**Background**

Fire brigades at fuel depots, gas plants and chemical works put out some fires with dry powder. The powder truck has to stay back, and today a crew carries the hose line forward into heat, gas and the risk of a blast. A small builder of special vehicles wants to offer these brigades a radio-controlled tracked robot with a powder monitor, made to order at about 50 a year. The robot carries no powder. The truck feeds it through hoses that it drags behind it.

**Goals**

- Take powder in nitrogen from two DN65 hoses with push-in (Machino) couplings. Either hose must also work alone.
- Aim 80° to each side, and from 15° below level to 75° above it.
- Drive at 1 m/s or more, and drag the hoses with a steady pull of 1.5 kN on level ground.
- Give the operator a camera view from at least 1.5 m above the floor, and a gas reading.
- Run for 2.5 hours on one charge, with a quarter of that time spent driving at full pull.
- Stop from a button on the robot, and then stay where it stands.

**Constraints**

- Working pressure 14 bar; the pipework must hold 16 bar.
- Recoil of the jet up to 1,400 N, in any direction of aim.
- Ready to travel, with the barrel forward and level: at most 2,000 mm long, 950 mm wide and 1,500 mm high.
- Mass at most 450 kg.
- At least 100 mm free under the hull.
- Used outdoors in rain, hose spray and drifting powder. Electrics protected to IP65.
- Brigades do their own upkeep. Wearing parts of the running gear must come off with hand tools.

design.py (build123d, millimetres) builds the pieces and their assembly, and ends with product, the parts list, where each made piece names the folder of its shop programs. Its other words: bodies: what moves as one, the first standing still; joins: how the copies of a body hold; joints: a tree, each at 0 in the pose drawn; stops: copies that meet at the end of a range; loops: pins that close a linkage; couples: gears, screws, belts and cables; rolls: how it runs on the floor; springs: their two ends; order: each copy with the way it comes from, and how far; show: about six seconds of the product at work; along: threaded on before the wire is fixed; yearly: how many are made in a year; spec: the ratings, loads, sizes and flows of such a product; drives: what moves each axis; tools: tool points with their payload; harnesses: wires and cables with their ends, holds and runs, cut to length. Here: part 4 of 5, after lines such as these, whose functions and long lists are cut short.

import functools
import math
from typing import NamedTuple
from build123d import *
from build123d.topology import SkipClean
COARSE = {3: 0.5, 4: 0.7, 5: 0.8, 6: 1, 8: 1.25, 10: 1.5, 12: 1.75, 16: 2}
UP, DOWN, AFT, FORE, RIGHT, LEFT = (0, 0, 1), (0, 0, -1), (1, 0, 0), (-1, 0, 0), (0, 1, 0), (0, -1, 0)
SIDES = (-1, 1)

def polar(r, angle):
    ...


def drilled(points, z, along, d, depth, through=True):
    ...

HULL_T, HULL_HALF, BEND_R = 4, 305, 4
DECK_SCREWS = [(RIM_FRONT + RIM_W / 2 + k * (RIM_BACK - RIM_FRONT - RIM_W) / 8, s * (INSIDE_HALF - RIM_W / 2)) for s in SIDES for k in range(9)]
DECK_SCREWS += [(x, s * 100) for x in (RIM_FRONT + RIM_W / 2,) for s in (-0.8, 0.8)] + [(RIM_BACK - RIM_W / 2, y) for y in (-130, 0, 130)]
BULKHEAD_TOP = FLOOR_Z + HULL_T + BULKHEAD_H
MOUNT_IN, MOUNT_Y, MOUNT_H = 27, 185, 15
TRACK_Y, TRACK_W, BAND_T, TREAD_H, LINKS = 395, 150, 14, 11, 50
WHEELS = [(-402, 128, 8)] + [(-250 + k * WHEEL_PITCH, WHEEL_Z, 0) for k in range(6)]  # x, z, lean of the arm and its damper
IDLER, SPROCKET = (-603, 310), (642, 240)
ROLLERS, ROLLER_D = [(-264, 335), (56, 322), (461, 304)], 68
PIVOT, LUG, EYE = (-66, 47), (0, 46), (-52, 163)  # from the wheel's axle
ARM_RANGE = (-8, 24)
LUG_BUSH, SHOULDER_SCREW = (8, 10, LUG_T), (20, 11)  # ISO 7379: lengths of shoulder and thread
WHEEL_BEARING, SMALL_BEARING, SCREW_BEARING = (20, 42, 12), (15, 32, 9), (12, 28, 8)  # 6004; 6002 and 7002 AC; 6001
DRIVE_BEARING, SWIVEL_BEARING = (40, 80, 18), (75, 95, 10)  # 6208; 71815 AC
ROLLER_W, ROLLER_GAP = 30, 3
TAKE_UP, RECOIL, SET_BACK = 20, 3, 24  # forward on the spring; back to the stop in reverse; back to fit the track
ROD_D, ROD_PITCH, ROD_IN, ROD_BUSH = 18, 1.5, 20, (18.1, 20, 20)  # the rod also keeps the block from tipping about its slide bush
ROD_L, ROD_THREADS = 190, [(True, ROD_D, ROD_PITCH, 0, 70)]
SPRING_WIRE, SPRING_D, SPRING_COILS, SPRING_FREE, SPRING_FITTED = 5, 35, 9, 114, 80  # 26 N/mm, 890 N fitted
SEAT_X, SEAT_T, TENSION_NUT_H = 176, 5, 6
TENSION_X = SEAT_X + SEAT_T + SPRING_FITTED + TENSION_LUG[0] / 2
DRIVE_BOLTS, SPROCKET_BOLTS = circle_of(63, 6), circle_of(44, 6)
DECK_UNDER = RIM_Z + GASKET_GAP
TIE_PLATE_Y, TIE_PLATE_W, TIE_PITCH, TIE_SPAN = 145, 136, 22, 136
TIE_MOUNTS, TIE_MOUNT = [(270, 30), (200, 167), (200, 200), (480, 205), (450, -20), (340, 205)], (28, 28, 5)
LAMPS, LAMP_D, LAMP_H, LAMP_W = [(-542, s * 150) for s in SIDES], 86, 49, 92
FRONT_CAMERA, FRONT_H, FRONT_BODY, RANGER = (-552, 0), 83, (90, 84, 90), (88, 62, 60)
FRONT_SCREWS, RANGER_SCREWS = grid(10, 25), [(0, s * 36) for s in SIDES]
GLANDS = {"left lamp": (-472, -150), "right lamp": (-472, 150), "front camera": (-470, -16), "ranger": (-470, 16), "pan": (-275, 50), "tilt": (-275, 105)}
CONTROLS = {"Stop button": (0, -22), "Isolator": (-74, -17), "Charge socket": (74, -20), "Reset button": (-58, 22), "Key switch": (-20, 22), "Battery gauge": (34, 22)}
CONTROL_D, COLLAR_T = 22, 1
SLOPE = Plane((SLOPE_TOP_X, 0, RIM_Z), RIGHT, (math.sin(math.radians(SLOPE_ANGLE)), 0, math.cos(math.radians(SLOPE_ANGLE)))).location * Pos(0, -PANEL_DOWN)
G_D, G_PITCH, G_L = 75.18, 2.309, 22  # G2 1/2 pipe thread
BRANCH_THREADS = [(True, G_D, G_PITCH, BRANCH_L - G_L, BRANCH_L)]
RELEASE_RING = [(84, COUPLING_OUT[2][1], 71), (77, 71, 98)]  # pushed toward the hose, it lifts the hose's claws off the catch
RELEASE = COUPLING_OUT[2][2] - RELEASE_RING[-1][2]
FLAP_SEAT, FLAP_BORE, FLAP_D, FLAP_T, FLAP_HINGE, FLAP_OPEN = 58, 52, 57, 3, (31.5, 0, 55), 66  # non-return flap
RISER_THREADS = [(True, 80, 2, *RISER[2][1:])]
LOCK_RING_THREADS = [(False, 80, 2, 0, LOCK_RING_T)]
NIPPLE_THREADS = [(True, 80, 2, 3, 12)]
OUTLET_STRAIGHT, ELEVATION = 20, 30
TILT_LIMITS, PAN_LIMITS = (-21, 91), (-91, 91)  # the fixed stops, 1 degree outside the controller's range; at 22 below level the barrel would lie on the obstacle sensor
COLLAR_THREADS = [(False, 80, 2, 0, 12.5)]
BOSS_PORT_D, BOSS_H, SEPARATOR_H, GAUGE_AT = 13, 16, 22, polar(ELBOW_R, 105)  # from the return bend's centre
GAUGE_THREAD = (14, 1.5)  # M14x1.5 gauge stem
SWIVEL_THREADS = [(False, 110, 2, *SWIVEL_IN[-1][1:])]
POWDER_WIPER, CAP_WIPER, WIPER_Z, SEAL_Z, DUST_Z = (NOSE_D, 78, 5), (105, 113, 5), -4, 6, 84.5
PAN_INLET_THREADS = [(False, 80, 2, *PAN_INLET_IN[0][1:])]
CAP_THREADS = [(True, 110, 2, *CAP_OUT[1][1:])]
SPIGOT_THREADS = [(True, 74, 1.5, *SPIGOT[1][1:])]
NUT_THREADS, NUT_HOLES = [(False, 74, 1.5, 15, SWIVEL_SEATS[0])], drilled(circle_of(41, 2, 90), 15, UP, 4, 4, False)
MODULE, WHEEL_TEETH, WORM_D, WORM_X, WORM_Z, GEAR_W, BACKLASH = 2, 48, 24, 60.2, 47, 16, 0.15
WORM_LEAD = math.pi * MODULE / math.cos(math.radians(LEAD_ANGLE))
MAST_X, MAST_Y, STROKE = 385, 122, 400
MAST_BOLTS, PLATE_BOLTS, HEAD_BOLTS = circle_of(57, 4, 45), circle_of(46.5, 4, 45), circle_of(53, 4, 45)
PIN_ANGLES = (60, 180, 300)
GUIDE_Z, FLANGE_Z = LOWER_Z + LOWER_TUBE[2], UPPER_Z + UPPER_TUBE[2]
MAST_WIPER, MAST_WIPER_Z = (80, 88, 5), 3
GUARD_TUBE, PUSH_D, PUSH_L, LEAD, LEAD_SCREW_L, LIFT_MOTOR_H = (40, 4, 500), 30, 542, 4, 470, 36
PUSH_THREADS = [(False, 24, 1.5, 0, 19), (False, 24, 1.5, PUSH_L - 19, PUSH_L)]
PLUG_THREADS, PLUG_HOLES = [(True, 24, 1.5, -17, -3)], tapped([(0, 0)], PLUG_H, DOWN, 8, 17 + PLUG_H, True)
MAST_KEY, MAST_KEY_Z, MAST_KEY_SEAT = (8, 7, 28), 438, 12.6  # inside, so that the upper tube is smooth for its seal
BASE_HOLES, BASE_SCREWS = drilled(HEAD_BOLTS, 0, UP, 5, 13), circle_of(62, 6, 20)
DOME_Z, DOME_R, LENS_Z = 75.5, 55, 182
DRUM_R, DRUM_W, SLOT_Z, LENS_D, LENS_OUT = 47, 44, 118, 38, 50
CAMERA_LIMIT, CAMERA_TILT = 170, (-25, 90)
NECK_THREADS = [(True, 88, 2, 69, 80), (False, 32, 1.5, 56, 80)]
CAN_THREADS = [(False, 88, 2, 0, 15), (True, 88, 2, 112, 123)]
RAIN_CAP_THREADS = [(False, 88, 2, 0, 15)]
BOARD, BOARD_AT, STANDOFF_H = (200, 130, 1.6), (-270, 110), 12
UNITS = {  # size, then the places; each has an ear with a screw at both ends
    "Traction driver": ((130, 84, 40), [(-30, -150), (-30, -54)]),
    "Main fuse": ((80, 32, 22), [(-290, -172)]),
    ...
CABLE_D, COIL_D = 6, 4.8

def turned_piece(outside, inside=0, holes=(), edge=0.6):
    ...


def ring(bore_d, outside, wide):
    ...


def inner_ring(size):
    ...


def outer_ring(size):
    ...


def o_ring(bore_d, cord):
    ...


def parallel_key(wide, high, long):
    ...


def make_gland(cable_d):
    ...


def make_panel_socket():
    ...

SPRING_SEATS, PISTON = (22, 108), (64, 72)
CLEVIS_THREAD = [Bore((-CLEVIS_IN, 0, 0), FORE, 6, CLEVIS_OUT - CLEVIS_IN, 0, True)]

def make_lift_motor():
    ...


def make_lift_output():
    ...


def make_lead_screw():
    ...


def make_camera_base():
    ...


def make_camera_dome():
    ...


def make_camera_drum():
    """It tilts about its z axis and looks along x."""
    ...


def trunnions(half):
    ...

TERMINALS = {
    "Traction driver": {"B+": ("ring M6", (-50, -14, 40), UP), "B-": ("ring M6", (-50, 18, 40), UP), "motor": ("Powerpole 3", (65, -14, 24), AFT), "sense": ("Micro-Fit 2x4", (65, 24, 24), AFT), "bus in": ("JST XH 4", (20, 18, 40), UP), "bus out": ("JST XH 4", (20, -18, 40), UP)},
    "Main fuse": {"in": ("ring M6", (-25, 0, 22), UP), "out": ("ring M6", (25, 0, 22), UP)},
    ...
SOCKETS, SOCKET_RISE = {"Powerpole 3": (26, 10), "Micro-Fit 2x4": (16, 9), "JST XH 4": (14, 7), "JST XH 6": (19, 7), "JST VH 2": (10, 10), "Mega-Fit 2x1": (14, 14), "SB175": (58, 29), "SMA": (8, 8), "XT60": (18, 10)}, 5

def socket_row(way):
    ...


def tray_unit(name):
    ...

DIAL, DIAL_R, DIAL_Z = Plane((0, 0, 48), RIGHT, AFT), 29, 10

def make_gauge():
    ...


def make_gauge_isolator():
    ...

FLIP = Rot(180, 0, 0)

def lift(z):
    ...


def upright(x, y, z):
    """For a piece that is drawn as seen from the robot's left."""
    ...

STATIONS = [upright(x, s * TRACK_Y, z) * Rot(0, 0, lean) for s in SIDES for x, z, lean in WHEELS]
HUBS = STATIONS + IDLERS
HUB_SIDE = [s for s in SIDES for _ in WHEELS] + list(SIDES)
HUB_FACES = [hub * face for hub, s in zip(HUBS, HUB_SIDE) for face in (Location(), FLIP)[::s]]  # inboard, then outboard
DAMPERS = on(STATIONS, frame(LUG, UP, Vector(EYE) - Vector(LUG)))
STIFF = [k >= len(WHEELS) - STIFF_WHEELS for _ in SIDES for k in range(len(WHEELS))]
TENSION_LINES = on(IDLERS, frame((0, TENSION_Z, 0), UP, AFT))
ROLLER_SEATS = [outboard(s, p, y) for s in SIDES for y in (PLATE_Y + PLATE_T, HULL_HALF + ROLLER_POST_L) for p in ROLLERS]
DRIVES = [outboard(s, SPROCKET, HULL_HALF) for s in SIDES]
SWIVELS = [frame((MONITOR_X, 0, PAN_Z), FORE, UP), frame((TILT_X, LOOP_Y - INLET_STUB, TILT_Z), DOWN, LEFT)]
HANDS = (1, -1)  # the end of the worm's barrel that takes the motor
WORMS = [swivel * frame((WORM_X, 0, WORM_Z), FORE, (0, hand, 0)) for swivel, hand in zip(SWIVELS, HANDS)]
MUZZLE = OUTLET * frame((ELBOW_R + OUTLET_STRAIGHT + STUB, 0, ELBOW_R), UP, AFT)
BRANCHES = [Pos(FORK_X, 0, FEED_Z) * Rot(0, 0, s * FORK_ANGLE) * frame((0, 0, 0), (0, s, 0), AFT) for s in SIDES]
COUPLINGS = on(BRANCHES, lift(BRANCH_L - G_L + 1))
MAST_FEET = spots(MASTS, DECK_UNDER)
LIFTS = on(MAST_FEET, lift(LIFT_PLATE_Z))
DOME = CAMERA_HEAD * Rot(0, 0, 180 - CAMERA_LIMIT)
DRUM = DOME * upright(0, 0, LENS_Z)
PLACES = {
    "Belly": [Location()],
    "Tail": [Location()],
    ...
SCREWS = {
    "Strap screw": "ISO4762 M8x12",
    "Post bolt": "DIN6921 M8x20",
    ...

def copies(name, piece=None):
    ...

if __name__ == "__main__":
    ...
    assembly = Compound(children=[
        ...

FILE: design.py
        *copies("Gauge isolator", make_gauge_isolator()),  # Gauge isolator
        *copies("Gauge", make_gauge()),  # Gauge
        *copies("Gauge glass", ring(0, 2 * DIAL_R, 2)),  # Gauge glass
        *copies("Mast wiper", ring(*MAST_WIPER)),  # Mast wiper
        *copies("Guide O-ring", o_ring(85, 2)),  # Guide O-ring
        *copies("Tube O-ring", o_ring(67, 2)),  # Tube O-ring
        *copies("Head O-ring", o_ring(89, 3)),  # Head O-ring
        *copies("Mast key", parallel_key(*MAST_KEY)),  # Mast key
        *copies("Lift motor", make_lift_motor()),  # Lift motor
        *copies("Lift output", make_lift_output()),  # Lift output
        *copies("Lead screw", make_lead_screw()),  # Lead screw
        *copies("Lead nut", turned_piece([(PUSH_D, -18, 0), (24, 0, 17)], 16, edge=0)),  # Lead nut
        *copies("Lift gland", make_gland(COIL_D)),  # Lift gland
        *copies("Head socket", make_panel_socket()),  # Head socket
        *copies("Camera base", make_camera_base()),  # Camera base
        *copies("Camera dome", make_camera_dome()),  # Camera dome
        *copies("Camera drum", make_camera_drum()),  # Camera drum
        *copies("Camera glass", ring(0, LENS_D - 6, 2)),  # Camera glass
        *copies("Gas detector", turned_piece([(32, -12, 0), (68, 0, 70), (50, 70, 82)], edge=0)),  # Gas detector
        *copies("Traction driver", tray_unit("Traction driver")),  # Traction driver
        *copies("Main fuse", tray_unit("Main fuse")),  # Main fuse
        *copies("Contactor", tray_unit("Contactor")),  # Contactor
        *copies("Distribution block", tray_unit("Distribution block")),  # Distribution block
        *copies("Converter", tray_unit("Converter")),  # Converter
        *copies("Control radio", tray_unit("Control radio")),  # Control radio
        *copies("Video transmitter", tray_unit("Video transmitter")),  # Video transmitter
        *copies("Wheel bearing inner", inner_ring(WHEEL_BEARING)),  # Wheel bearing inner
        *copies("Wheel bearing outer", outer_ring(WHEEL_BEARING)),  # Wheel bearing outer
        *copies("Roller bearing inner", inner_ring(SMALL_BEARING)),  # Roller bearing inner
        *copies("Roller bearing outer", outer_ring(SMALL_BEARING)),  # Roller bearing outer
        *copies("Drive bearing inner", inner_ring(DRIVE_BEARING)),  # Drive bearing inner
        *copies("Drive bearing outer", outer_ring(DRIVE_BEARING)),  # Drive bearing outer
        *copies("Swivel bearing inner", inner_ring(SWIVEL_BEARING)),  # Swivel bearing inner
        *copies("Swivel bearing outer", outer_ring(SWIVEL_BEARING)),  # Swivel bearing outer
        *copies("Worm bearing inner", inner_ring(SMALL_BEARING)),  # Worm bearing inner
        *copies("Worm bearing outer", outer_ring(SMALL_BEARING)),  # Worm bearing outer
        *copies("Lift bearing inner", inner_ring(SCREW_BEARING)),  # Lift bearing inner
        *copies("Lift bearing outer", outer_ring(SCREW_BEARING)),  # Lift bearing outer
        *copies("Strap screw"),  # Strap screw
        *copies("Post bolt"),  # Post bolt
        *copies("Hub bolt"),  # Hub bolt
        *copies("Idler bolt"),  # Idler bolt
        *copies("Lug bolt"),  # Lug bolt
        *copies("Roller bolt"),  # Roller bolt
        *copies("Housing screw"),  # Housing screw
        *copies("Sprocket screw"),  # Sprocket screw
        *copies("Shaft bolt"),  # Shaft bolt
        *copies("Tray screw"),  # Tray screw
        *copies("Unit screw"),  # Unit screw
        *copies("Board screw"),  # Board screw
        *copies("Panel screw"),  # Panel screw
        *copies("Deck screw"),  # Deck screw
        *copies("Cover screw"),  # Cover screw
        *copies("Bracket screw"),  # Bracket screw
        *copies("Trunnion screw"),  # Trunnion screw
        *copies("Sensor screw"),  # Sensor screw
        *copies("Foot bolt"),  # Foot bolt
        *copies("Support screw"),  # Support screw
        *copies("Swivel set screw"),  # Swivel set screw
        *copies("Inlet screw"),  # Inlet screw
        *copies("Spigot screw"),  # Spigot screw
        *copies("Worm cap screw"),  # Worm cap screw
        *copies("Mount screw"),  # Mount screw
        *copies("Motor screw"),  # Motor screw
        *copies("Case screw"),  # Case screw
        *copies("Mast screw"),  # Mast screw
        *copies("Lower tube screw"),  # Lower tube screw
        *copies("Tube screw"),  # Tube screw
        *copies("Plate screw"),  # Plate screw
        *copies("Lift motor screw"),  # Lift motor screw
        *copies("Lead screw bolt"),  # Lead screw bolt
        *copies("Flange screw"),  # Flange screw
        *copies("Head screw"),  # Head screw
    ])


# ======================================================================== list of pieces
S235, S355, C45, STAINLESS = "mild steel S235", "structural steel S355", "steel C45", "stainless steel 304"
ALU, ALU_SHEET, ALU_TUBE = "aluminium 6061-T6", "aluminium 5052-H32", "aluminium 6063-T6"
BLACK, ORANGE, GREY, PANEL_GREY = "#131315 paint", "#e4531a paint", "#3b3e45 paint", "#2a2b2e paint"
ZINC, BRIGHT, RUBBER, PLASTIC, ANODISED = "zinc steel", "stainless steel", "black rubber", "black plastic", "#131315 anodised"
MADE = {  # material, finish, threads cut on the lathe
    "Belly": (S235, BLACK),
    "Tail": (S235, BLACK),
    "Hull side": (S355, BLACK),
    "Rim": (S235, BLACK),
    "Bulkhead": (S235, BLACK),
    "Cable rail": (S235, BLACK),
    "Battery rail": (S235, BLACK),
    "Battery tray": (S235, BLACK),
    "Battery strap": (S235, ZINC),
    "Post": (S355, BLACK),
    "Roller post": (S355, BLACK),
    "Tow eye": (S355, BLACK),
    "Ballast": (S235, BLACK),
    "Side plate": (S235, BLACK),
    "Arm": (ALU, BLACK),
    "Axle": (C45, ZINC),
    "Wheel spacer": (S355, "blackened steel"),
    "Wheel": (ALU, BLACK),
    "Tyre": ("rubber CR", RUBBER),
    "Idler block": (ALU, BLACK),
    "Tension lug": (S235, ZINC),
    "Slide bush": ("phosphor bronze", "bronze"),
    "Tension rod": ("alloy steel 42CrMo4", ZINC, ROD_THREADS),
    "Spring seat": (ALU, ANODISED),
    "Tension spring": ("spring steel", BLACK),
    "Roller sleeve": (STAINLESS, BRIGHT),
    "Roller": ("acetal (POM)", PLASTIC),
    "Drive housing": (ALU, BLACK),
    "Drive shaft": ("alloy steel 42CrMo4", "blackened steel"),
    "Bearing spacer": (S235, "blackened steel"),
    "Sprocket hub": (C45, BLACK),
    "Sprocket": ("wear steel 450 HB", BLACK),
    "End washer": (C45, BLACK),
    "Tray": (ALU_SHEET, "aluminium"),
    "Main board": ("FR4", "green plastic"),
    "Panel gasket": ("foam", RUBBER),
    "Panel": (ALU_SHEET, PANEL_GREY),
    "Deck gasket": ("foam", RUBBER),
    "Deck": (S355, ORANGE),
    "Crossbeam": (S355, ORANGE),
    "Tie plate": (S235, ORANGE),
    "Hood": (S235, ORANGE),
    "Cover front": (S235, ORANGE),
    "Cover back": (S235, ORANGE),
    "Lamp bracket": (STAINLESS, BLACK),
    "Camera bracket": (STAINLESS, BRIGHT),
    "Foot flange": (STAINLESS, ORANGE),
    "Riser": (STAINLESS, ORANGE, RISER_THREADS),
    "Feed pipe": (STAINLESS, ORANGE),
    "Branch": (STAINLESS, ORANGE, BRANCH_THREADS),
    "Pipe support": (ALU, ORANGE),
    "Lock ring": (ALU, ORANGE, LOCK_RING_THREADS),
    "Swivel housing": ("aluminium A356", ORANGE, SWIVEL_THREADS),
    "Swivel cap": (ALU, ORANGE, CAP_THREADS),
    "Spigot": (STAINLESS, BRIGHT, SPIGOT_THREADS),
    "Bearing nut": (C45, ZINC, NUT_THREADS),
    "Bend flange": (STAINLESS, ORANGE),
    "Pan inlet": (ALU, ORANGE, PAN_INLET_THREADS),
    "Tilt inlet": (STAINLESS, ORANGE),
    "Worm": ("alloy steel 42CrMo4", "steel"),
    "Worm cap": (ALU, ORANGE),
    "Motor mount": (ALU, ORANGE),
    "Pan cover": (ALU_TUBE, ORANGE),
    "Tilt cover": (ALU_TUBE, ORANGE),
    "Motor lid": (ALU, ORANGE),
    "Riser elbow": (STAINLESS, ORANGE),
    "Return bend": (STAINLESS, ORANGE),
    "Nipple": (STAINLESS, ORANGE, NIPPLE_THREADS),
    "Gauge boss": (STAINLESS, BRIGHT),
    "Outlet elbow": (STAINLESS, ORANGE),
    "Collar": (ALU, ORANGE, COLLAR_THREADS),
    "Barrel": (ALU, ORANGE),
    "Nozzle": (ALU, ORANGE),
    "Mast foot": (ALU, BLACK),
    "Lower tube": (ALU_TUBE, BLACK),
    "Guide": ("acetal (POM)", PLASTIC),
    "Upper tube": (ALU_TUBE, ANODISED),
    "Lift plate": (ALU, "aluminium"),
    "Guard tube": (ALU_TUBE, "aluminium"),
    "Push tube": (ALU, "aluminium", PUSH_THREADS),
    "Push plug": (ALU, "aluminium", PLUG_THREADS),
    "Head flange": (ALU, BLACK),
    "Sensor neck": (ALU, BLACK, NECK_THREADS),
    "Sensor can": (ALU, BLACK, CAN_THREADS),
    "Rain cap": (ALU, BLACK, RAIN_CAP_THREADS),
}


def thread(male, d, pitch, start, end):
    return {"male": male, "d": d, "pitch": pitch, "from": [0, 0, start], "to": [0, 0, end]}


def taps(holes):
    return [{"male": False, "d": h.d, "pitch": COARSE[h.d], "from": list(h.at), "to": list(Vector(h.at) + Vector(h.along) * h.depth)} for h in holes]


def bought(what, grams, finish="steel", material="steel", threads=(), **more):
    return {"bought": what, "grams": grams, "finish": finish, "material": material, **({"threads": list(threads)} if threads else {}), **more}


SEALING = ("Deck screw", "Mast screw", "Panel screw", "Bracket screw", "Cover screw", "Support screw", "Foot bolt", "Housing screw", "Lower tube screw", "Case screw")  # their holes pass an outer wall


def screw_entry(name, standard):
    d, length = map(int, standard.split(" M")[1].split("x"))
    if standard.startswith("DIN6921"):
        return bought(f"hexagon flange bolt DIN 6921 M{d}x{length}, 8.8", round(0.0062 * d * d * (length + 3 * d)), ZINC, threads=[thread(True, d, COARSE[d], 0, -length)])
    painted = name in ("Deck screw", "Mast screw", "Case screw", "Worm cap screw", "Inlet screw", "Spigot screw")
    black = name in ("Sprocket screw", "Housing screw", "Shaft bolt", "Panel screw", "Tube screw", "Head screw")
    finish = ORANGE if painted else "black zinc steel" if black else BRIGHT
    if name in SEALING:
        return bought(f"sealing screw ISO {standard[3:]}, self-sealing head, locking patch", round(0.0062 * d * d * (length + 2 * d), 1), finish, threads=[thread(True, d, COARSE[d], 0, -length)])
    return {"bought": standard, "finish": finish}


DAMPER = "coil-over shock absorber, 128 between eye and clevis, 35 stroke, 25 N/mm, 330 N fitted"
REAR_DAMPER = "coil-over shock absorber, 128 between eye and clevis, 35 stroke, 75 N/mm, 330 to 710 N fitted by its collar"  # the last wheel's is set hardest
TRACTION = "brushless motor 48 V 1500 W, 3000 rpm, right-angle gearbox 23.5:1 with hollow shaft 35, encoder and spring-applied brake"
MONITOR_DRIVE = "geared DC motor 24 V 90 W, 72 rpm, 7 N m, 13 peak, with multi-turn absolute encoder (SSI)"
LIFT_DRIVE = "worm-geared DC motor 24 V 40 W, 300 rpm, 0.9 N m, hollow shaft, with encoder and two built-in limit switches"
LIFT_SCREW = "lead screw Tr16x4 with machined end and bronze nut"
MAST_CAMERA = "pan-tilt-zoom camera 1080p with both geared motors, 12 V 8 W, RS485, balanced video, IP66"
INLET = "push-in (Machino) fire hose coupling DN65, male, G2 1/2, with release ring and sprung non-return flap"
WORK_LAMP, FLASHER = "LED work lamp 12 V 9 W, IP67", "LED beacon 12 V 4 W, IP65"
MANOMETER = "pressure gauge 63, 0 to 2.5 MPa, M14x1.5"
STEM = [thread(True, CONTROL_D, 1, 0, -16)]
STEM_NUT = bought("lock nut M22x1", 7, "nickel", "brass", [thread(False, CONTROL_D, 1, 0, 4)])
M12_SOCKET = bought("M12 panel socket, 8 poles, with leads, IP67", 14, "nickel", "brass", [thread(True, 12, 1, 0, -8)])
BOUGHT = {
    "Battery": bought("lithium battery pack 48 V 80 Ah, 13S, in a steel case with BMS protection, thermistors, an SB175 socket and a charge port fused at 20 A", 36000, "#27496d paint"),
    "Strap pad": bought("self-adhesive EPDM foam strip 40x6, 300 long", 11, RUBBER, "foam"),
    "Panel spacer": bought("spacer washer 4.3x10x2, stainless", 1, BRIGHT, STAINLESS),
    "Deck spacer": bought("spacer washer 6.4x10x2, stainless", 0.7, BRIGHT, STAINLESS),
    "Pivot bush": bought("flanged bronze bush 16x20x17", 20, "bronze", "bronze"),
    "Damper body": bought(DAMPER, 230, BLACK),
    "Damper rod": bought(DAMPER, 130, ZINC, threads=taps(CLEVIS_THREAD)),
    "Damper spring": bought(DAMPER, 130, "#34363a paint", "spring steel"),
    "Rear damper body": bought(REAR_DAMPER, 230, BLACK),
    "Rear damper rod": bought(REAR_DAMPER, 130, ZINC, threads=taps(CLEVIS_THREAD)),
    "Rear damper spring": bought(REAR_DAMPER, 180, "#34363a paint", "spring steel"),
    "Damper screw": bought("shoulder screw ISO 7379 8x20, M6, with locking patch", 15, ZINC, threads=[thread(True, 6, COARSE[6], -SHOULDER_SCREW[0], -sum(SHOULDER_SCREW))]),
    "Lug bush": bought("PTFE-lined bronze bush 8x10x12", 3, "bronze", "bronze"),
    "Rod bush": bought("PTFE-lined bronze bush 18x20x20", 10, "bronze", "bronze"),
    "Coupling": bought(INLET, 1450, "brass", "brass", [thread(False, G_D, G_PITCH, 0, G_L)]),
    "Release ring": bought(INLET, 270, "brass", "brass"),
    "Inlet flap": bought(INLET, 65, "brass", "brass"),
    "Worm wheel": bought("throated worm wheel, module 2, 48 teeth, right-hand single start, CuSn12, bore 75 with keyway", 490, "bronze", "bronze"),
    "Worm shim": bought("shim ring DIN 988 22x32, 0.3 to 0.7 as measured", 1.6),
    "Grease nipple": bought("grease nipple DIN 71412 A M6", 3, ZINC, threads=[thread(True, 6, COARSE[6], 0, -5.5)]),
    "Breather": bought("membrane vent M12x1.5 with burst relief, IP68", 4, PLASTIC, "PA6", [thread(True, 12, 1.5, 0, -8)]),
    **{name: bought("wiper seal {}x{}x{}, NBR".format(*size), 8, RUBBER, "rubber NBR") for name, size in (("Wiper", POWDER_WIPER), ("Cap wiper", CAP_WIPER), ("Mast wiper", MAST_WIPER))},
    "Tension nut": bought("hexagon lock nut ISO 8434-1 M18x1.5, 24 across flats", 12, ZINC, threads=[thread(False, ROD_D, ROD_PITCH, 0, TENSION_NUT_H)]),
    "Roller nut": {"bought": "ISO7040 M8"},
    "Foot nut": {"bought": "ISO7040 M16"},
    "Track": bought("rubber track belt 150 x 62.8 x 50, steel cords and cores, flame-retardant", 27000, "#2c2c2e rubber", "rubber"),
    "Traction motor": bought(TRACTION, 17600, "#55606b paint", "aluminium", taps(drilled(DRIVE_BOLTS, -HULL_T, DOWN, 10, 18))),
    "Traction output": bought(TRACTION, 880),
    "Shaft seal": bought("double-lip shaft seal 55x80x8, NBR", 35, RUBBER, "rubber NBR"),
    "Shaft key": bought("parallel key DIN 6885 A 10x8x50", 30),
    "Wheel key": bought("parallel key DIN 6885 A 5x5x25", 5),
    "Mast key": bought("parallel key DIN 6885 A 8x7x28, stainless", 12, BRIGHT, STAINLESS),
    "Housing O-ring": {"bought": "ORING 144x3"},
    "Pressure O-ring": {"bought": "ORING 69x3"},
    "Spigot O-ring": {"bought": "ORING 71x2"},
    "Guide O-ring": {"bought": "ORING 85x2"},
    "Tube O-ring": {"bought": "ORING 67x2"},
    "Head O-ring": {"bought": "ORING 89x3"},
    "Wheel bearing inner": bought("ball bearing 6004-2RS", 24),
    "Wheel bearing outer": bought("ball bearing 6004-2RS", 45),
    "Roller bearing inner": bought("ball bearing 6002-2RS", 11),
    "Roller bearing outer": bought("ball bearing 6002-2RS", 19),
    "Lift bearing inner": {"bought": "BEARING 6001"},
    "Lift bearing outer": {"bought": "BEARING 6001"},
    "Drive bearing inner": bought("ball bearing 6208-2RS", 130),
    "Drive bearing outer": bought("ball bearing 6208-2RS", 240),
    "Swivel bearing inner": bought("angular-contact ball bearing 71815 AC-2RS", 60),  # 14 bar pushes the spigot out with 5.4 kN; recoil loads each bearing with 2 to 4 kN across
    "Swivel bearing outer": bought("angular-contact ball bearing 71815 AC-2RS", 85),
    "Worm bearing inner": bought("angular-contact ball bearing 7002 AC-2RS", 11),  # 3.9 kN along the worm when a stop stalls the motor at its peak of 13 N m
    "Worm bearing outer": bought("angular-contact ball bearing 7002 AC-2RS", 19),
    "Rubber mount": bought("rubber-metal mount 15x15, M4 stud and M4 bush", 8, RUBBER, threads=[thread(True, 4, COARSE[4], 0, -10), thread(False, 4, COARSE[4], MOUNT_H, MOUNT_H - 6.5)]),
    "Tray nut": {"bought": "CLINCH M4"},
    "Cover nut": {"bought": "CLINCH M5"},
    "Edge trim": bought("self-adhesive EPDM edge trim for sheet 3, 385 long", 11, RUBBER, "rubber EPDM"),
    "Hood plug": bought("blanking grommet for a hole of 16 in sheet 2, EPDM", 3, RUBBER, "rubber EPDM"),
    "Standoff": {"bought": f"STANDOFF M3x{STANDOFF_H}"},
    "Traction driver": bought("brushless motor driver 48 V, 45 A, 100 A peak, with CAN and brake output", 900, "aluminium", "aluminium"),
    "Main fuse": bought("fuse holder with fuse 100 A 58 V", 120, PLASTIC, "PBT-GF30"),
    "Contactor": bought("DC contactor 48 V 150 A with precharge resistor, coil 12 V 4 W", 400, PLASTIC, "PBT-GF30"),
    "Distribution block": bought("distribution block 150 A with negative bus and a self-resetting branch breaker 10 A 58 V", 260, PLASTIC, "PBT-GF30"),
    "Converter": bought("DC/DC converter 48 V to 24 V, 15 A", 300, "aluminium", "aluminium"),
    "Control radio": bought("data radio 433 MHz, 12 V 3 W", 160, "aluminium", "aluminium"),
    "Video transmitter": bought("video encoder and transmitter 350 MHz, 12 V 8 W", 220, "aluminium", "aluminium"),
    "Stop button": bought("emergency stop button 22, latching, normally closed, IP67", 60, "#d3241c plastic", "PC", STEM),
    "Stop collar": bought("emergency stop legend ring 56", 3, "#d9b310 plastic", "PC"),

    "Isolator": bought("battery isolator switch 150 A 48 V, IP67", 150, PLASTIC, "PBT-GF30", [thread(True, CONTROL_D, 1, 0, 9)]),
    "Isolator knob": bought("wing knob for a spindle of 8 with a flat", 18, PLASTIC, "PA6"),
    "Charge socket": bought("charging socket 20 A 60 V with screw cap, IP67", 50, PLASTIC, "PA6", STEM),
    "Reset button": bought("push button 22, IP67", 35, PLASTIC, "PC", STEM),
    "Key switch": bought("key switch 22, IP67", 60, "#3a3b3e plastic", "PC", STEM),
    "Battery gauge": bought("battery level indicator 22, 12 V, RS485, IP67", 35, "#7d8288 plastic", "PC", STEM),
    "Panel nut": STEM_NUT,
    "Deck nut": STEM_NUT,
    "Tie mount": bought("self-adhesive cable tie mount 28x28", 2, "white plastic", "PA6"),
    "Deck gland": {"bought": "GLAND M12"},
    "Lift gland": {"bought": "GLAND M12"},
    "Motor socket": M12_SOCKET,
    "Head socket": M12_SOCKET,
    "Lamp": bought(WORK_LAMP, 380, BLACK, "aluminium", taps(trunnions(LAMP_W / 2))),
    "Lamp lens": bought(WORK_LAMP, 45, "clear", "glass"),
    "Front camera": bought("infrared camera 1080p in a stainless case, 12 V 4 W, IP68", 1700, BRIGHT, STAINLESS, taps(trunnions(FRONT_BODY[1] / 2) + drilled(RANGER_SCREWS, FRONT_BODY[2] / 2, DOWN, 4, 9))),
    "Obstacle sensor": bought("ultrasonic obstacle sensor in a stainless case, 12 V 1 W, RS485", 650, BRIGHT, STAINLESS),
    "Beacon": bought(FLASHER, 180, PLASTIC, "PC", STEM),
    "Beacon lens": bought(FLASHER, 110, "#8a63b8 plastic", "PC"),
    "Antenna": bought("stub antenna 350 and 433 MHz with two SMA ports", 140, PLASTIC, "ASA", STEM),
    "Monitor motor": bought(MONITOR_DRIVE, 1050),
    "Monitor output": bought(MONITOR_DRIVE, 18),
    "Gauge isolator": bought("diaphragm gauge isolator M14x1.5", 90, BRIGHT, STAINLESS, [thread(True, *GAUGE_THREAD, 0, -9), thread(False, *GAUGE_THREAD, SEPARATOR_H, SEPARATOR_H - 10)]),
    "Gauge": bought(MANOMETER, 177, BRIGHT, STAINLESS, [thread(True, *GAUGE_THREAD, 0, -9)]),
    "Gauge glass": bought(MANOMETER, 13, "clear", "glass"),
    "Lift motor": bought(LIFT_DRIVE, 750),
    "Lift output": bought(LIFT_DRIVE, 60),
    "Lead screw": bought(LIFT_SCREW, 640, threads=taps(drilled([(0, 0)], -LIFT_MOTOR_H, UP, 6, 15))),
    "Lead nut": bought(LIFT_SCREW, 120, "bronze", "bronze", [thread(True, 24, 1.5, 0, 17)]),
    "Camera base": bought(MAST_CAMERA, 900, GREY, "aluminium", taps(BASE_HOLES)),
    "Camera dome": bought(MAST_CAMERA, 750, GREY, "aluminium"),
    "Camera drum": bought(MAST_CAMERA, 380, PANEL_GREY, "aluminium"),
    "Camera glass": bought(MAST_CAMERA, 4, "clear", "glass"),
    "Gas detector": bought("multi-gas detector module with temperature and humidity, 12 V 2 W, RS485", 380, BRIGHT, STAINLESS, [thread(True, 32, 1.5, 0, -12)]),
}
PIECES = {name: {"folder": name.lower().replace(" ", "_"), "material": material, "finish": finish, **{"threads": [thread(*t) for t in cut] for cut in threads}} for name, (material, finish, *threads) in MADE.items()}
PIECES |= BOUGHT | {name: screw_entry(name, standard) for name, standard in SCREWS.items()}


# ======================================================================== bodies, joints and joins
def one(name, k=0):
    return f"{name}-{k + 1}"


def every(name):
    return [one(name, k) for k in range(len(PLACES[name]))]


def share(k, of, *names):
    """The copies of these pieces that belong to the k-th of several like assemblies."""
    return [copy for name in names for each in [len(PLACES[name]) // of] for copy in every(name)[k * each:(k + 1) * each]]


def place_of(copy):
    name, _, number = copy.rpartition("-")
    return PLACES[name][int(number) - 1]


def point(place, at=(0, 0, 0)):
    return [round(v, 3) for v in (place * Pos(at)).position]


def way(place, along=UP):
    return [round(v, 6) + 0 for v in (place * Pos(along)).position - place.position]


def joint(name, kind, on_body, place, **more):
    return {"name": name, "type": kind, "on": on_body, "moves": name, "at": point(place), "axis": way(place), **more}


HAND = ("left", "right")
HUB_NAMES = [f"{hand} wheel {k + 1}" for hand in HAND for k in range(len(WHEELS))] + [f"{hand} idler" for hand in HAND]
bodies, joints, joins, stops, loops, couples, springs, drives = {"hull": ["Belly-1"]}, [], [], [], [], [], [], []


def join(kind, host, guests):
    joins.extend([guest, host, kind] for guest in guests)


def fit_bearings(use, k, of, housing, shaft):
    join("press", housing, share(k, of, f"{use} bearing outer"))
    join("press", shaft, share(k, of, f"{use} bearing inner"))


# Hull and cover: MIG seams. Pipework: TIG. The beads are not drawn
join("weld", "Belly-1", ["Ballast-1", "Tail-1", "Rim-1", *every("Bulkhead"), *every("Battery rail"), *share(0, 2, "Tow eye")])
join("weld", "Battery tray-1", every("Battery rail"))
join("weld", "Bulkhead-2", every("Cable rail"))
join("weld", "Tail-1", [*every("Cable rail"), "Rim-1", *share(1, 2, "Tow eye")])
join("weld", "Crossbeam-1", ["Deck-1", "Tie plate-1"])
join("weld", "Hood-1", ["Cover front-1", "Cover back-1"])
join("weld", "Riser-1", ["Foot flange-1", "Feed pipe-1"])
join("weld", "Feed pipe-1", every("Branch"))
join("weld", "Branch-1", ["Branch-2"])
join("weld", "Riser elbow-1", ["Bend flange-1", "Return bend-1"])
join("weld", "Return bend-1", ["Tilt inlet-1", "Gauge boss-1"])
join("weld", "Outlet elbow-1", ["Bend flange-2", "Nipple-1"])
join("weld", "Barrel-1", ["Collar-1", "Nozzle-1"])
join("press", "Tray-1", every("Tray nut") + every("Standoff"))
join("glue", "Tray-1", every("Edge trim"))
join("press", "Cover front-1", share(0, 2, "Cover nut"))
join("press", "Cover back-1", share(1, 2, "Cover nut"))
join("press", "Isolator-1", ["Isolator knob-1"])
join("glue", "Deck-1", every("Tie mount"))
join("glue", "Battery-1", every("Strap pad"))
join("glue", "Deck-1", ["Foot flange-1", *every("Mast foot")])  # flange sealant
join("glue", "Sensor neck-1", ["Gas detector-1", "Sensor can-1"])  # thread sealant
join("glue", "Sensor can-1", ["Rain cap-1"])  # thread locker
for male, female in (*zip(every("Branch"), every("Coupling")), ("Riser-1", "Pan inlet-1"), ("Nipple-1", "Collar-1")):
    join("glue", male, [female])  # anaerobic pipe sealant

for k, hand in enumerate(HAND):
    name = f"{hand} sprocket"
    bodies[name] = share(k, 2, "Drive shaft", "Traction output", "Bearing spacer", "Sprocket hub", "Drive bearing inner", "Shaft key", "Sprocket", "Sprocket screw", "End washer", "Shaft bolt")
    joints.append(joint(name, "hinge", "hull", upright(SPROCKET[0], SIDES[k] * TRACK_Y, SPROCKET[1])))
    drives.append({"joint": name, "by": share(k, 2, "Traction motor", "Traction output"), "rated": 103, "peak": 250, "speed": 764, "brake": True})
    join("weld", one("Hull side", k), ["Belly-1", "Tail-1", "Rim-1", *every("Bulkhead"), *share(k, 2, "Post", "Roller post")])
    fit_bearings("Drive", k, 2, one("Drive housing", k), one("Drive shaft", k))
    join("press", one("Drive housing", k), [one("Shaft seal", k)])
    join("glue", one("Drive shaft", k), share(k, 2, "Shaft bolt"))  # thread locker

for k, (hand, line) in enumerate(zip(HAND, TENSION_LINES)):
    name = f"{hand} tensioner"
    bodies[name] = share(k, 2, "Idler block", "Slide bush", "Idler bolt", "Tension rod", "Tension nut", "Spring seat") + share(len(STATIONS) + k, len(HUBS), "Wheel bearing outer")
    joints.append(joint(name, "slide", "hull", line * lift(TENSION_X) * FLIP, range=[-RECOIL, TAKE_UP]))
    stops.append({"joint": name, "at": -RECOIL, "between": share(k, 2, "Spring seat", "Tension lug")})
    stops.append({"joint": name, "at": TAKE_UP, "between": share(k, 2, "Slide bush", "Side plate")})
    springs.append({"copy": one("Tension spring", k), "from": [name, point(line * lift(SEAT_X + SEAT_T))], "to": ["hull", point(line * lift(SEAT_X + SEAT_T + SPRING_FITTED))]})
    join("press", one("Tension lug", k), [one("Rod bush", k)])
    join("glue", one("Idler block", k), [one("Tension rod", k)])  # thread locker

for k, (hand, coupling) in enumerate(zip(HAND, COUPLINGS)):
    bodies[f"{hand} release"], bodies[f"{hand} flap"] = [one("Release ring", k)], [one("Inlet flap", k)]
    joints.append(joint(f"{hand} release", "slide", "hull", coupling * lift(RELEASE_RING[-1][1]), range=[0, RELEASE], holds_by="hand"))
    joints.append(joint(f"{hand} flap", "hinge", "hull", coupling * upright(*FLAP_HINGE), range=[0, FLAP_OPEN], holds_by="load"))
    stops.extend({"joint": f"{hand} release", "at": end, "between": share(k, 2, "Release ring", "Coupling")} for end in (0, RELEASE))
    stops.extend({"joint": f"{hand} flap", "at": end, "between": share(k, 2, "Inlet flap", "Coupling")} for end in (0, FLAP_OPEN))


def damper_of(k):
    """Body, rod and spring at the k-th station."""
    return [one(f"{'Rear damper' if STIFF[k] else 'Damper'} {part}", STIFF[:k].count(STIFF[k])) for part in ("body", "rod", "spring")]


def runs_in_track(name, copy, side):
    couples.append({"follows": name, "drive": f"{HAND[side]} sprocket", "between": [copy, one("Sprocket", side)], "belt": one("Track", side)})


for k, station in enumerate(STATIONS):
    arm, damper, rod = (HUB_NAMES[k].replace("wheel", part) for part in ("arm", "damper", "rod"))
    bodies[arm] = share(k, len(STATIONS), "Arm", "Pivot bush", "Lug bush") + share(k, len(HUBS), "Wheel bearing outer")
    cylinder, piston, coil = damper_of(k)
    bodies[damper], bodies[rod] = [cylinder, coil], [piston, one("Damper screw", k)]
    joints.append(joint(arm, "hinge", "hull", station * Pos(PIVOT), range=list(ARM_RANGE)))
    joints.append(joint(damper, "hinge", "hull", station * Pos(EYE)))
    joints.append(joint(rod, "slide", damper, DAMPERS[k] * lift(PISTON[0])))
    loops.append({"between": [rod, arm], "at": point(station, LUG), "axis": way(station)})
    stops.extend({"joint": arm, "at": end, "between": [piston, cylinder]} for end in ARM_RANGE)
    springs.append({"copy": coil, "from": [rod, point(DAMPERS[k] * lift(SPRING_SEATS[0]))], "to": [damper, point(DAMPERS[k] * lift(SPRING_SEATS[1]))]})
    join("press", one("Arm", k), share(k, len(STATIONS), "Pivot bush", "Lug bush"))

CARRIERS = every("Arm") + every("Idler block")
for k, (name, hub) in enumerate(zip(HUB_NAMES, HUBS)):
    bodies[name] = share(k, len(HUBS), "Axle", "Wheel spacer", "Wheel", "Tyre", "Hub bolt", "Wheel bearing inner")
    joints.append(joint(name, "hinge", name.replace("wheel", "arm").replace("idler", "tensioner"), hub))
    fit_bearings("Wheel", k, len(HUBS), CARRIERS[k], one("Axle", k))
    runs_in_track(name, one("Tyre", 2 * k), SIDES.index(HUB_SIDE[k]))
    join("glue", one("Axle", k), share(k, len(HUBS), "Hub bolt"))  # thread locker
joins.extend([tyre, wheel, "glue"] for tyre, wheel in zip(every("Tyre"), every("Wheel")))

for k, seat in enumerate(ROLLER_SEATS):
    side, number = divmod(k, 2 * len(ROLLERS))
    name = f"{HAND[side]} roller {number + 1}"
    bodies[name] = share(k, len(ROLLER_SEATS), "Roller", "Roller bearing outer")
    joints.append(joint(name, "hinge", "hull", upright(*point(seat * lift(ROLLER_GAP + ROLLER_W / 2)))))
    fit_bearings("Roller", k, len(ROLLER_SEATS), one("Roller", k), one("Roller sleeve", k))
    runs_in_track(name, one("Roller", k), side)

SWIVEL_FIXED = ("Swivel housing", "Swivel cap", "Swivel bearing outer", "Inlet screw", "Wiper", "Pressure O-ring", "Cap wiper", "Grease nipple", "Worm bearing outer", "Worm shim", "Worm cap", "Worm cap screw")
SWIVEL_FIXED += ("Motor mount", "Mount screw", "Monitor motor", "Motor screw", "Motor lid", "Case screw", "Motor socket")
SWIVEL_MOVING = ("Spigot", "Worm wheel", "Swivel bearing inner", "Bearing nut", "Wheel key", "Bend flange", "Spigot screw", "Spigot O-ring")
bodies["pan"] = share(0, 2, *SWIVEL_MOVING) + ["Riser elbow-1", "Return bend-1", "Gauge boss-1", "Gauge isolator-1", "Gauge-1", "Gauge glass-1", "Tilt inlet-1", "Tilt cover-1"] + share(1, 2, *SWIVEL_FIXED)
bodies["tilt"] = share(1, 2, *SWIVEL_MOVING) + ["Outlet elbow-1", "Nipple-1", "Collar-1", "Barrel-1", "Nozzle-1"]
# Against tipping by recoil, the controller narrows the pan on a side slope, which U11 measures.
# Each drive gives 7 N m x 48 x 0.3 = 100 N m, less 12 for the seals; 150 at its bridge's limit of 6 A.
for k, (name, base, limits) in enumerate((("pan", "hull", PAN_LIMITS), ("tilt", "pan", [ELEVATION - a for a in TILT_LIMITS[::-1]]))):
    bodies[f"{name} worm"] = share(k, 2, "Worm", "Worm bearing inner", "Monitor output")
    joints.append(joint(name, "hinge", base, SWIVELS[k] * lift(WORM_Z), range=list(limits)))
    stops.extend({"joint": name, "at": end, "between": share(k, 2, "Bend flange", "Swivel housing")} for end in limits)
    joints.append(joint(f"{name} worm", "hinge", base, WORMS[k]))
    couples.append({"follows": f"{name} worm", "drive": name, "ratio": -HANDS[k] * WHEEL_TEETH, "between": share(k, 2, "Worm", "Worm wheel")})
    drives.append({"joint": name, "by": share(k, 2, "Monitor motor", "Monitor output"), "rated": 60, "peak": 120, "speed": 9})
    join("press", one("Swivel housing", k), [one("Swivel bearing outer", 2 * k)])
    join("press", one("Swivel cap", k), [one("Swivel bearing outer", 2 * k + 1)])
    join("press", one("Spigot", k), share(k, 2, "Swivel bearing inner", "Worm wheel"))
    join("glue", one("Spigot", k), [one("Bearing nut", k)])  # thread locker
    fit_bearings("Worm", k, 2, one("Swivel housing", k), one("Worm", k))
    join("glue", one("Swivel housing", k), share(k, 2, "Swivel cap", "Worm cap", "Motor mount"))  # thread and flange sealant
    join("glue", f"{name.capitalize()} cover-1", share(k, 2, "Motor mount", "Motor lid"))  # flange sealant

HEAD_PARTS = (["Camera base-1"], ["Sensor neck-1", "Gas detector-1", "Sensor can-1", "Rain cap-1"])
for k, name in enumerate(("camera mast", "sensor mast")):
    bodies[name] = share(k, 2, "Upper tube", "Tube screw", "Push tube", "Push plug", "Lead nut", "Head flange", "Flange screw", "Tube O-ring", "Head O-ring", "Head socket", "Head screw") + HEAD_PARTS[k]
    bodies[f"{name} screw"] = share(k, 2, "Lead screw", "Lift output", "Lift bearing inner", "Lead screw bolt")
    joints.append(joint(name, "slide", "hull", MAST_FEET[k] * lift(GUIDE_Z), range=[0, STROKE]))
    joints.append(joint(f"{name} screw", "hinge", "hull", LIFTS[k]))
    couples.append({"follows": f"{name} screw", "drive": name, "ratio": -360 / LEAD, "between": share(k, 2, "Lead screw", "Lead nut"), "unit": True})
    stops.extend({"joint": name, "at": end, "between": share(k, 2, "Push tube", "Mast key")} for end in (0, STROKE))
    drives.append({"joint": name, "by": share(k, 2, "Lift motor", "Lift output"), "rated": 400, "peak": 600, "speed": 20})
    fit_bearings("Lift", k, 2, one("Lift plate", k), one("Lead screw", k))
    join("glue", one("Guard tube", k), share(k, 2, "Lift plate", "Mast key"))
    join("glue", one("Push tube", k), share(k, 2, "Lead nut", "Push plug"))  # thread locker
    join("glue", one("Mast foot", k), [one("Lower tube", k)])
bodies["camera pan"], bodies["camera tilt"] = ["Camera dome-1"], ["Camera drum-1", "Camera glass-1"]
joints.append(joint("camera pan", "hinge", "camera mast", DOME * lift(DOME_Z), range=[0, 2 * CAMERA_LIMIT]))
joints.append(joint("camera tilt", "hinge", "camera pan", DRUM, range=list(CAMERA_TILT)))
drives.append({"joint": "camera pan", "by": ["Camera base-1", "Camera dome-1"], "rated": 1.5, "peak": 2, "speed": 30})
drives.append({"joint": "camera tilt", "by": ["Camera dome-1", "Camera drum-1"], "rated": 0.5, "peak": 0.8, "speed": 30})


# ======================================================================== order of assembly
order = []


def put(what, direction=None, travel=60, **more):
    step = {"put": [what] if isinstance(what, str) else list(what)}
    return step | ({"from": list(direction), "travel": travel} if direction else {}) | more


def group(name, *steps):
    order.append({"group": name, "steps": list(steps)})
    return "@" + name


def screw_in(copies_, travel=60):
    """Screws, nuts and glands come along their own axes; those that come the same way share a step."""
    ways = {}
    for copy in copies_:
        ways.setdefault(tuple(way(place_of(copy))), []).append(copy)
    return [put(together, direction, travel) for direction, together in ways.items()]


def bearing(use, k):
    return [one(f"{use} bearing outer", k), one(f"{use} bearing inner", k)]


def moves(place, *legs):
    return [[v * math.hypot(*leg) for v in way(place, Vector(leg).normalized())] for leg in legs]


wheels = [group(f"wheel {k + 1}", put(one("Wheel", k)), put(one("Tyre", k), way(face), 50)) for k, face in enumerate(HUB_FACES)]


def hub_steps(k, *before_the_wheel):
    inward, outward = way(HUB_FACES[2 * k]), way(HUB_FACES[2 * k + 1])
    return [put(CARRIERS[k]), put(bearing("Wheel", 2 * k), inward, 30), put(one("Wheel spacer", k), outward, 40), put(bearing("Wheel", 2 * k + 1), outward, 30),
            put(one("Axle", k), outward, 90), *before_the_wheel, put(wheels[2 * k], inward), put(one("Hub bolt", 2 * k), inward, 40)]


arms = [
    group(f"swing arm {k + 1}", *hub_steps(k, *screw_in(share(k, len(STATIONS), "Pivot bush"), 70),
          put(one("Lug bush", k), LEFT, 40), put(damper_of(k), way(DAMPERS[k]), 80), put(one("Damper screw", k), LEFT, 40)))
    for k in range(len(STATIONS))
]
lugs = [group(f"{hand} tension lug", put(one("Tension lug", k)), put(one("Rod bush", k), FORE, 30)) for k, hand in enumerate(HAND)]
idlers = [
    group(f"{hand} tensioner", *hub_steps(len(STATIONS) + k), *[put(copy, AFT, 160) for copy in share(k, 2, "Tension rod", "Tension nut", "Spring seat", "Tension spring")], put(lugs[k], AFT))
    for k, hand in enumerate(HAND)
]
# Each roller is built up on its sleeve, whose collar stands in a stepped anvil; a flat ring presses both rings of a bearing at once
rollers = [
    group(f"roller {k + 1}", put(one("Roller sleeve", k)), *[put(part, way(seat), 45) for part in (bearing("Roller", 2 * k), one("Roller", k), bearing("Roller", 2 * k + 1))])
    for k, seat in enumerate(ROLLER_SEATS)
]


def roller_steps(k, row):
    """The rollers of one side: row 0 stands on the side plate, row 1 on the hull."""
    return [put(roller, way(DRIVES[k]), 20) for roller in rollers[len(ROLLERS) * (2 * k + row):][:len(ROLLERS)]] + screw_in(share(2 * k + row, 4, "Roller bolt"))


hull_sides, side_plates, cartridges = [], [], []
for k, hand in enumerate(HAND):
    outward, inward = way(DRIVES[k]), way(DRIVES[k], DOWN)
    hull_sides.append(group(f"{hand} hull side", put(one("Hull side", k)), put(share(k, 2, "Post", "Roller post"), outward, 20)))
    side_plates.append(group(
        f"{hand} side plate", put(one("Side plate", k)), *roller_steps(k, 0), *screw_in(share(k, 2, "Roller nut")),
        put(idlers[k], inward, 90), put(share(k, 2, "Lug bolt", "Slide bush"), outward), put(one("Idler bolt", k), outward)))
    cartridges.append(group(
        f"{hand} shaft cartridge", put(one("Drive housing", k)), put(bearing("Drive", 2 * k), inward, 30), put(one("Drive shaft", k), inward, 130), put(one("Bearing spacer", k), outward, 110),
        put(bearing("Drive", 2 * k + 1), outward, 90), put(one("Shaft key", 2 * k), AFT, 30), put(one("Shaft key", 2 * k + 1), path=moves(DRIVES[k], (8, 0, 0), (0, 0, 70))),
        put(one("Shaft seal", k), outward, 70), put(one("Housing O-ring", k), inward, 150)))

tray = group(
    "electronics tray", put("Tray-1"), put(every("Tray nut") + every("Standoff"), DOWN, 20), put(share(0, 1, *UNITS), UP), put(every("Unit screw"), UP, 70),
    put("Main board-1", UP), put(every("Board screw"), UP), put("Edge trim-1", FORE, 20), put("Edge trim-2", AFT, 20))
FRONT_FITTED = [one(name) for name in CONTROLS if name != "Isolator"]
panel = group(
    "switch panel", put("Panel-1"), put("Stop collar-1", way(SLOPE)), put(FRONT_FITTED, way(SLOPE)), put("Isolator-1", way(SLOPE, DOWN)), *screw_in(every("Panel nut")),
    put("Isolator knob-1", way(SLOPE)), put("Panel gasket-1", way(SLOPE, DOWN)), put(every("Panel spacer"), way(SLOPE, DOWN)))

feed = group(
    "feed", put("Foot flange-1"), put("Riser-1", UP), put("Feed pipe-1", AFT, 120), put("Pipe support-1", AFT, 120), *[put(one("Branch", k), way(branch), 100) for k, branch in enumerate(BRANCHES)],
    *[put(share(k, 2, "Coupling", "Release ring", "Inlet flap"), way(coupling)) for k, coupling in enumerate(COUPLINGS)])
ends = [group(name.lower(), put(one(name)), put(share(k, 2, "Cover nut"), path=[[0, 0, 5], [-SIDES[k] * 200, 0, 0]])) for k, name in enumerate(("Cover front", "Cover back"))]
cover = group("cover", put("Hood-1"), put(ends[0], FORE, 170), put(ends[1], AFT), put("Hood plug-1", UP, 20))
barrel = group("barrel", put("Barrel-1"), put("Collar-1", way(MUZZLE, DOWN)), put("Nozzle-1", way(MUZZLE)))


def swivel_steps(k):
    """All goes on over the spigot's nose, where a sleeve reaches each ring that is pressed; the nut then sets the bearings."""
    nose, top = way(SWIVELS[k], DOWN), way(SWIVELS[k])
    cap = group(f"swivel cap {k + 1}", put(one("Swivel cap", k)), put(bearing("Swivel", 2 * k + 1), top, 40), put(one("Cap wiper", k), top, 20))
    return [
        put(one("Spigot O-ring", k), nose, 20), put(one("Spigot", k), nose, 20), put(share(k, 2, "Spigot screw"), nose, 110), put(cap, nose, 110),
        put(one("Wheel key", k), path=moves(SWIVELS[k], (3.5, 0, 0), (0, 0, -80))), put(one("Worm wheel", k), nose, 80), put(one("Swivel housing", k), nose, 100),
        put(bearing("Swivel", 2 * k), nose), put(one("Bearing nut", k), nose), *screw_in([one("Grease nipple", k)], 20)]


def seal_steps(k):
    return [put(copy, way(SWIVELS[k]), 25) for copy in share(k, 2, "Wiper", "Pressure O-ring")]


def worm_steps(k, motor_cover_):
    toward, away = way(WORMS[k]), way(WORMS[k], DOWN)
    return [
        put(one("Worm", k), toward, 130, lead=WORM_LEAD, at=point(WORMS[k])), put(bearing("Worm", 2 * k), away, 20), put(bearing("Worm", 2 * k + 1), toward, 40),
        put(one("Worm shim", 2 * k), away, 20), put(one("Worm shim", 2 * k + 1), toward, 30),
        put(one("Worm cap", k), away, 20), put(share(k, 2, "Worm cap screw"), away, 25), put(one("Motor mount", k), toward), put(share(k, 2, "Mount screw"), toward),
        put(share(k, 2, "Monitor motor", "Monitor output"), toward), put(share(k, 2, "Motor screw"), toward, 120), put(motor_cover_, toward, 130),
        *screw_in([one("Motor socket", k)], 30), put(one("Motor lid", k), toward, 30), *screw_in(share(k, 2, "Case screw"), 20)]


pan_inlet = group("pan inlet", put("Pan inlet-1"), *seal_steps(0))
loop = group(
    "loop", put("Riser elbow-1"), put("Bend flange-1", DOWN), put("Return bend-1", RIGHT), put("Tilt inlet-1", LEFT), put("Gauge boss-1", UP), *seal_steps(1),
    *swivel_steps(0), put(pan_inlet, DOWN), *screw_in(share(0, 2, "Inlet screw")))
outlet = group("outlet", put("Outlet elbow-1"), put("Bend flange-2", RIGHT), put("Nipple-1", way(MUZZLE)), *swivel_steps(1))

camera_head = share(0, 1, "Camera base", "Camera dome", "Camera drum", "Camera glass")
sensor_head = group("sensor head", put("Sensor neck-1"), put("Gas detector-1", UP, 30))
masts = []
for k, head in enumerate((camera_head, sensor_head)):
    guide = group(f"mast guide {k + 1}", put(one("Guide", k)), put(one("Mast wiper", k), UP, 20), put(one("Guide O-ring", k), DOWN, 100))
    tubes = group(f"mast tubes {k + 1}", put(one("Lower tube", k)), put(guide, UP, 110), *screw_in(share(k, 2, "Lower tube screw")[3:], 20), put(one("Upper tube", k), UP, 520))
    ram = group(f"mast ram {k + 1}", put(one("Push tube", k)), put(one("Lead nut", k), DOWN, 30), put(one("Push plug", k), UP, 30))
    jack = group(
        f"mast drive {k + 1}", put(one("Lift plate", k)), put(bearing("Lift", k), UP, 20), put(one("Lift gland", k), DOWN, 30), put(one("Lead screw", k), UP, 80),
        put(share(k, 2, "Lift motor", "Lift output"), DOWN), *screw_in(share(k, 2, "Lift motor screw", "Lead screw bolt")),
        put(ram, UP, 480),  # its nut is run down the lead screw
        put(one("Guard tube", k), UP, 600), put(one("Mast key", k), AFT, 30))
    flange = group(f"head flange {k + 1}", put(one("Head flange", k)), put(one("Head socket", k), DOWN, 40), put(one("Tube O-ring", k), DOWN, 30), put(one("Head O-ring", k), UP, 20))
    pins = [put(copy, path=[[*polar(20, angle), 0], [0, 0, 800]]) for copy, angle in zip(share(k, 2, "Lower tube screw"), PIN_ANGLES)]
    masts += [
        put(jack, DOWN, 620), put(share(k, 2, "Plate screw"), DOWN, 70), put(tubes, UP, 600), *pins, put(flange, UP), put(one("Flange screw", k), UP, 80), *screw_in(share(k, 2, "Tube screw"), 40),
        put(head, UP, 30), *[put(copy, path=[[0, 0, -30], [x, y, 0], [0, 0, 300]]) for copy, (x, y) in zip(share(k, 2, "Head screw"), HEAD_BOLTS)]]

lamps = [group(f"lamp {k + 1}", put(share(k, 2, "Lamp", "Lamp lens"))) for k in range(2)]
deck = group(
    "deck", put("Deck-1"), put("Crossbeam-1", DOWN), put("Tie plate-1", DOWN), put("Breather-1", UP), put(feed, UP), put(every("Foot bolt"), UP, 280), put(every("Foot nut") + every("Support screw"), DOWN),
    put(cover, UP, 260), put(every("Cover screw"), DOWN), put(every("Deck gland"), UP), put(every("Tie mount"), DOWN), put("Lock ring-1", UP),
    put(loop, UP, 90), *screw_in(["Swivel set screw-1"], 30), *worm_steps(0, "Pan cover-1"),
    put(outlet, path=[[0, -30, 0], [-150, 0, 0]]), *screw_in(share(1, 2, "Inlet screw"), 150), *worm_steps(1, "Tilt cover-1"),
    put(barrel, way(MUZZLE)), put("Gauge isolator-1", UP, 30), put(["Gauge-1", "Gauge glass-1"], UP, 30),
    put(every("Mast foot"), DOWN, 160), put(every("Mast screw"), UP, 170),
    *masts,
    put("Sensor can-1", UP, 110), put("Rain cap-1", UP, 30),
    put(every("Lamp bracket") + ["Camera bracket-1"], UP), put(every("Bracket screw"), UP, 120), *[put(lamp, UP, 120) for lamp in lamps], put("Front camera-1", UP, 120),
    *screw_in(every("Trunnion screw"), 20), put("Obstacle sensor-1", UP), put(every("Sensor screw"), UP, 80),
    put(["Beacon-1", "Beacon lens-1"], UP), put("Antenna-1", UP), put(every("Deck nut"), DOWN))

order += [
    put("Belly-1"), put("Ballast-1", path=[[20, 0, 0], [0, 0, 400]]), put("Tail-1", AFT), put(every("Battery rail"), UP, 400), put("Battery tray-1", UP, 400), put(every("Bulkhead"), UP, 400),
    put(every("Cable rail"), path=[[-100, 0, 0], [0, 0, 200]]), put(hull_sides[0], LEFT), put(hull_sides[1], RIGHT), put("Rim-1", UP),
    put(share(0, 2, "Tow eye"), FORE), put(share(1, 2, "Tow eye"), AFT)]
for k, side in enumerate(SIDES):
    outward, mine = way(DRIVES[k]), [n for n, s in enumerate(HUB_SIDE) if s == side]
    order += [
        put(share(k, 2, "Traction motor", "Traction output"), path=[[0, -side * 105, 0], [-100, 0, 0], [0, 0, 360]]), put(cartridges[k], outward, 260), put(share(k, 2, "Housing screw"), outward, 140),
        put(one("Sprocket hub", k), outward, 80), *screw_in([one("End washer", k)]), *screw_in([one("Shaft bolt", k)]),
        put(one("Sprocket", k), outward), put(share(k, 2, "Sprocket screw"), outward),
        *roller_steps(k, 1), *[put(arms[n], outward, 120) for n in mine[:-1]], put(side_plates[k], outward, 140), put(share(k, 2, "Post bolt"), outward),
        *[put(wheels[2 * n + 1], outward) for n in mine], put([one("Hub bolt", 2 * n + 1) for n in mine], outward),
        put(one("Track", k), in_place="wound")]  # endless: it is slid on from the side with the idler set back, before sprocket and outer wheels
order += [
    put("Battery-1", UP, 380), put(every("Strap pad"), UP, 170), put(every("Battery strap"), UP, 380), put(every("Strap screw"), UP, 380),
    put(every("Rubber mount"), UP, 160), put(tray, UP, 160), put(every("Tray screw"), UP, 140),
    put(panel, way(SLOPE), 90), put(every("Panel screw"), way(SLOPE)), put("Deck gasket-1", UP), put(every("Deck spacer"), UP), put(deck, UP, 160)]
order += [put(copy, path=[[0, 0, 30], [0, y, 0] if abs(y) > 200 else [0, 0, 300]]) for copy, (_, y) in zip(every("Deck screw"), DECK_SCREWS)]


# ======================================================================== wiring
# Rails
#   48 V, 72 A   battery > fuse 100 A > isolator > contactor > both traction drivers
#   48 V, 7 A    isolator > self-resetting breaker 10 A > converter
#   24 V, 14 A   converter > J1, F1; relay K1 passes it to the four bridges
#   12 V, 4.5 A  U1 on the main board, through a resettable fuse at each socket: lamps, beacon, cameras, sensors, radios, coils
#   5 V, 3.3 V   U2, U3: lift encoders, controller and buses; U12, U13: one each for the encoders whose cables lie in the open
# Loads and inputs
#   traction motors, brakes and encoders   their drivers, by the phase and sense cables; CAN and enable from J15
#   pan and tilt motors, absolute encoders bridges U7, U8 (6 A), J2, J3
#   lift motors, encoders                  bridges U9, U10 (3.2 A), J4, J5
#   camera head J6, gas detector J7 (coiled cables); front camera J8; obstacle sensor J9; lamps J10, J11; beacon J12; radio J16; video J17
#   RS485                                  U6, through a TVS array at each of J6, J7, J9 and J13 (D11 to D14)
#   stop circuit                           key and stop button in series (J13) feed the contactor (J14), K1 and the drivers' enable;
#                                          without them all motors lose their supply and the brakes close
RAIL_Z = BULKHEAD_TOP + HULL_T
harnesses = []


def harness(name, after, ends, runs, holds=None, **conductors):
    harnesses.append({"name": name, "after": after, "ends": ends, "holds": holds or {}, "runs": runs, **conductors})


def end(copy, by, at, out, row=None, **more):
    place = place_of(copy)
    return {"on": copy, "by": by, "at": point(place, at), "out": way(place, out), "row": way(place, row or socket_row(out)), **more}


def terminal(copy, name, out=None, stacked=0):
    """A socket of a unit, or a ring on its stud, whose wire leaves toward out."""
    kind, at, axis = TERMINALS[copy.rpartition("-")[0]][name]
    return end(copy, kind, Vector(at) + Vector(axis) * (SOCKET_RISE + stacked), out or axis, axis if out else None)


def header(number):
    return {"board": "Main board-1", "ref": f"J{number}", "keyed": "labelled"}


def tie(copy, x, y, z, along=AFT):
    return {"tie": copy, "at": [x, y, z], "along": list(along)}


def gland(copy):
    return {"by": copy, "at": point(place_of(copy), (0, 0, 7)), "along": way(place_of(copy))}


def deck_gland(name):
    return gland(one("Deck gland", list(GLANDS).index(name)))


def under_deck(k):
    return tie(one("Tie mount", k), *TIE_MOUNTS[k], DECK_UNDER - TIE_MOUNT[2] - CABLE_D / 2 - 0.2)


def under_beam(k):
    return {name: tie("Tie plate-1", *point(place_of("Tie plate-1"), (s * TIE_SPAN / 2, (k - 2) * TIE_PITCH, -CABLE_D / 2 - 0.2))) for name, s in zip(("fore", "aft"), SIDES)}


def pin_to_pin(cores, size, a="a", b="b"):
    return [[net, f"{a}.{n}", f"{b}.{n}", f"{size} {colour}", amps] for n, (net, colour, amps) in enumerate(cores, 1)]


def cable(kind, cores, d=CABLE_D):
    return [{"kind": f"{len(cores) - cores.count(SCREEN)}x{kind}", "d": d, "from": "a", "to": "b", "cores": [[net, str(n), str(n), colour, amps] for n, (net, colour, amps) in enumerate(cores, 1)]}]


def supply(amps, minus, plus):
    return [(plus, "red", amps), (minus, "black", amps)]


def fused(number, amps, minus="GND"):
    """12 V from the fuse of one of the board's sockets."""
    return supply(amps, minus, f"+12V_J{number}")
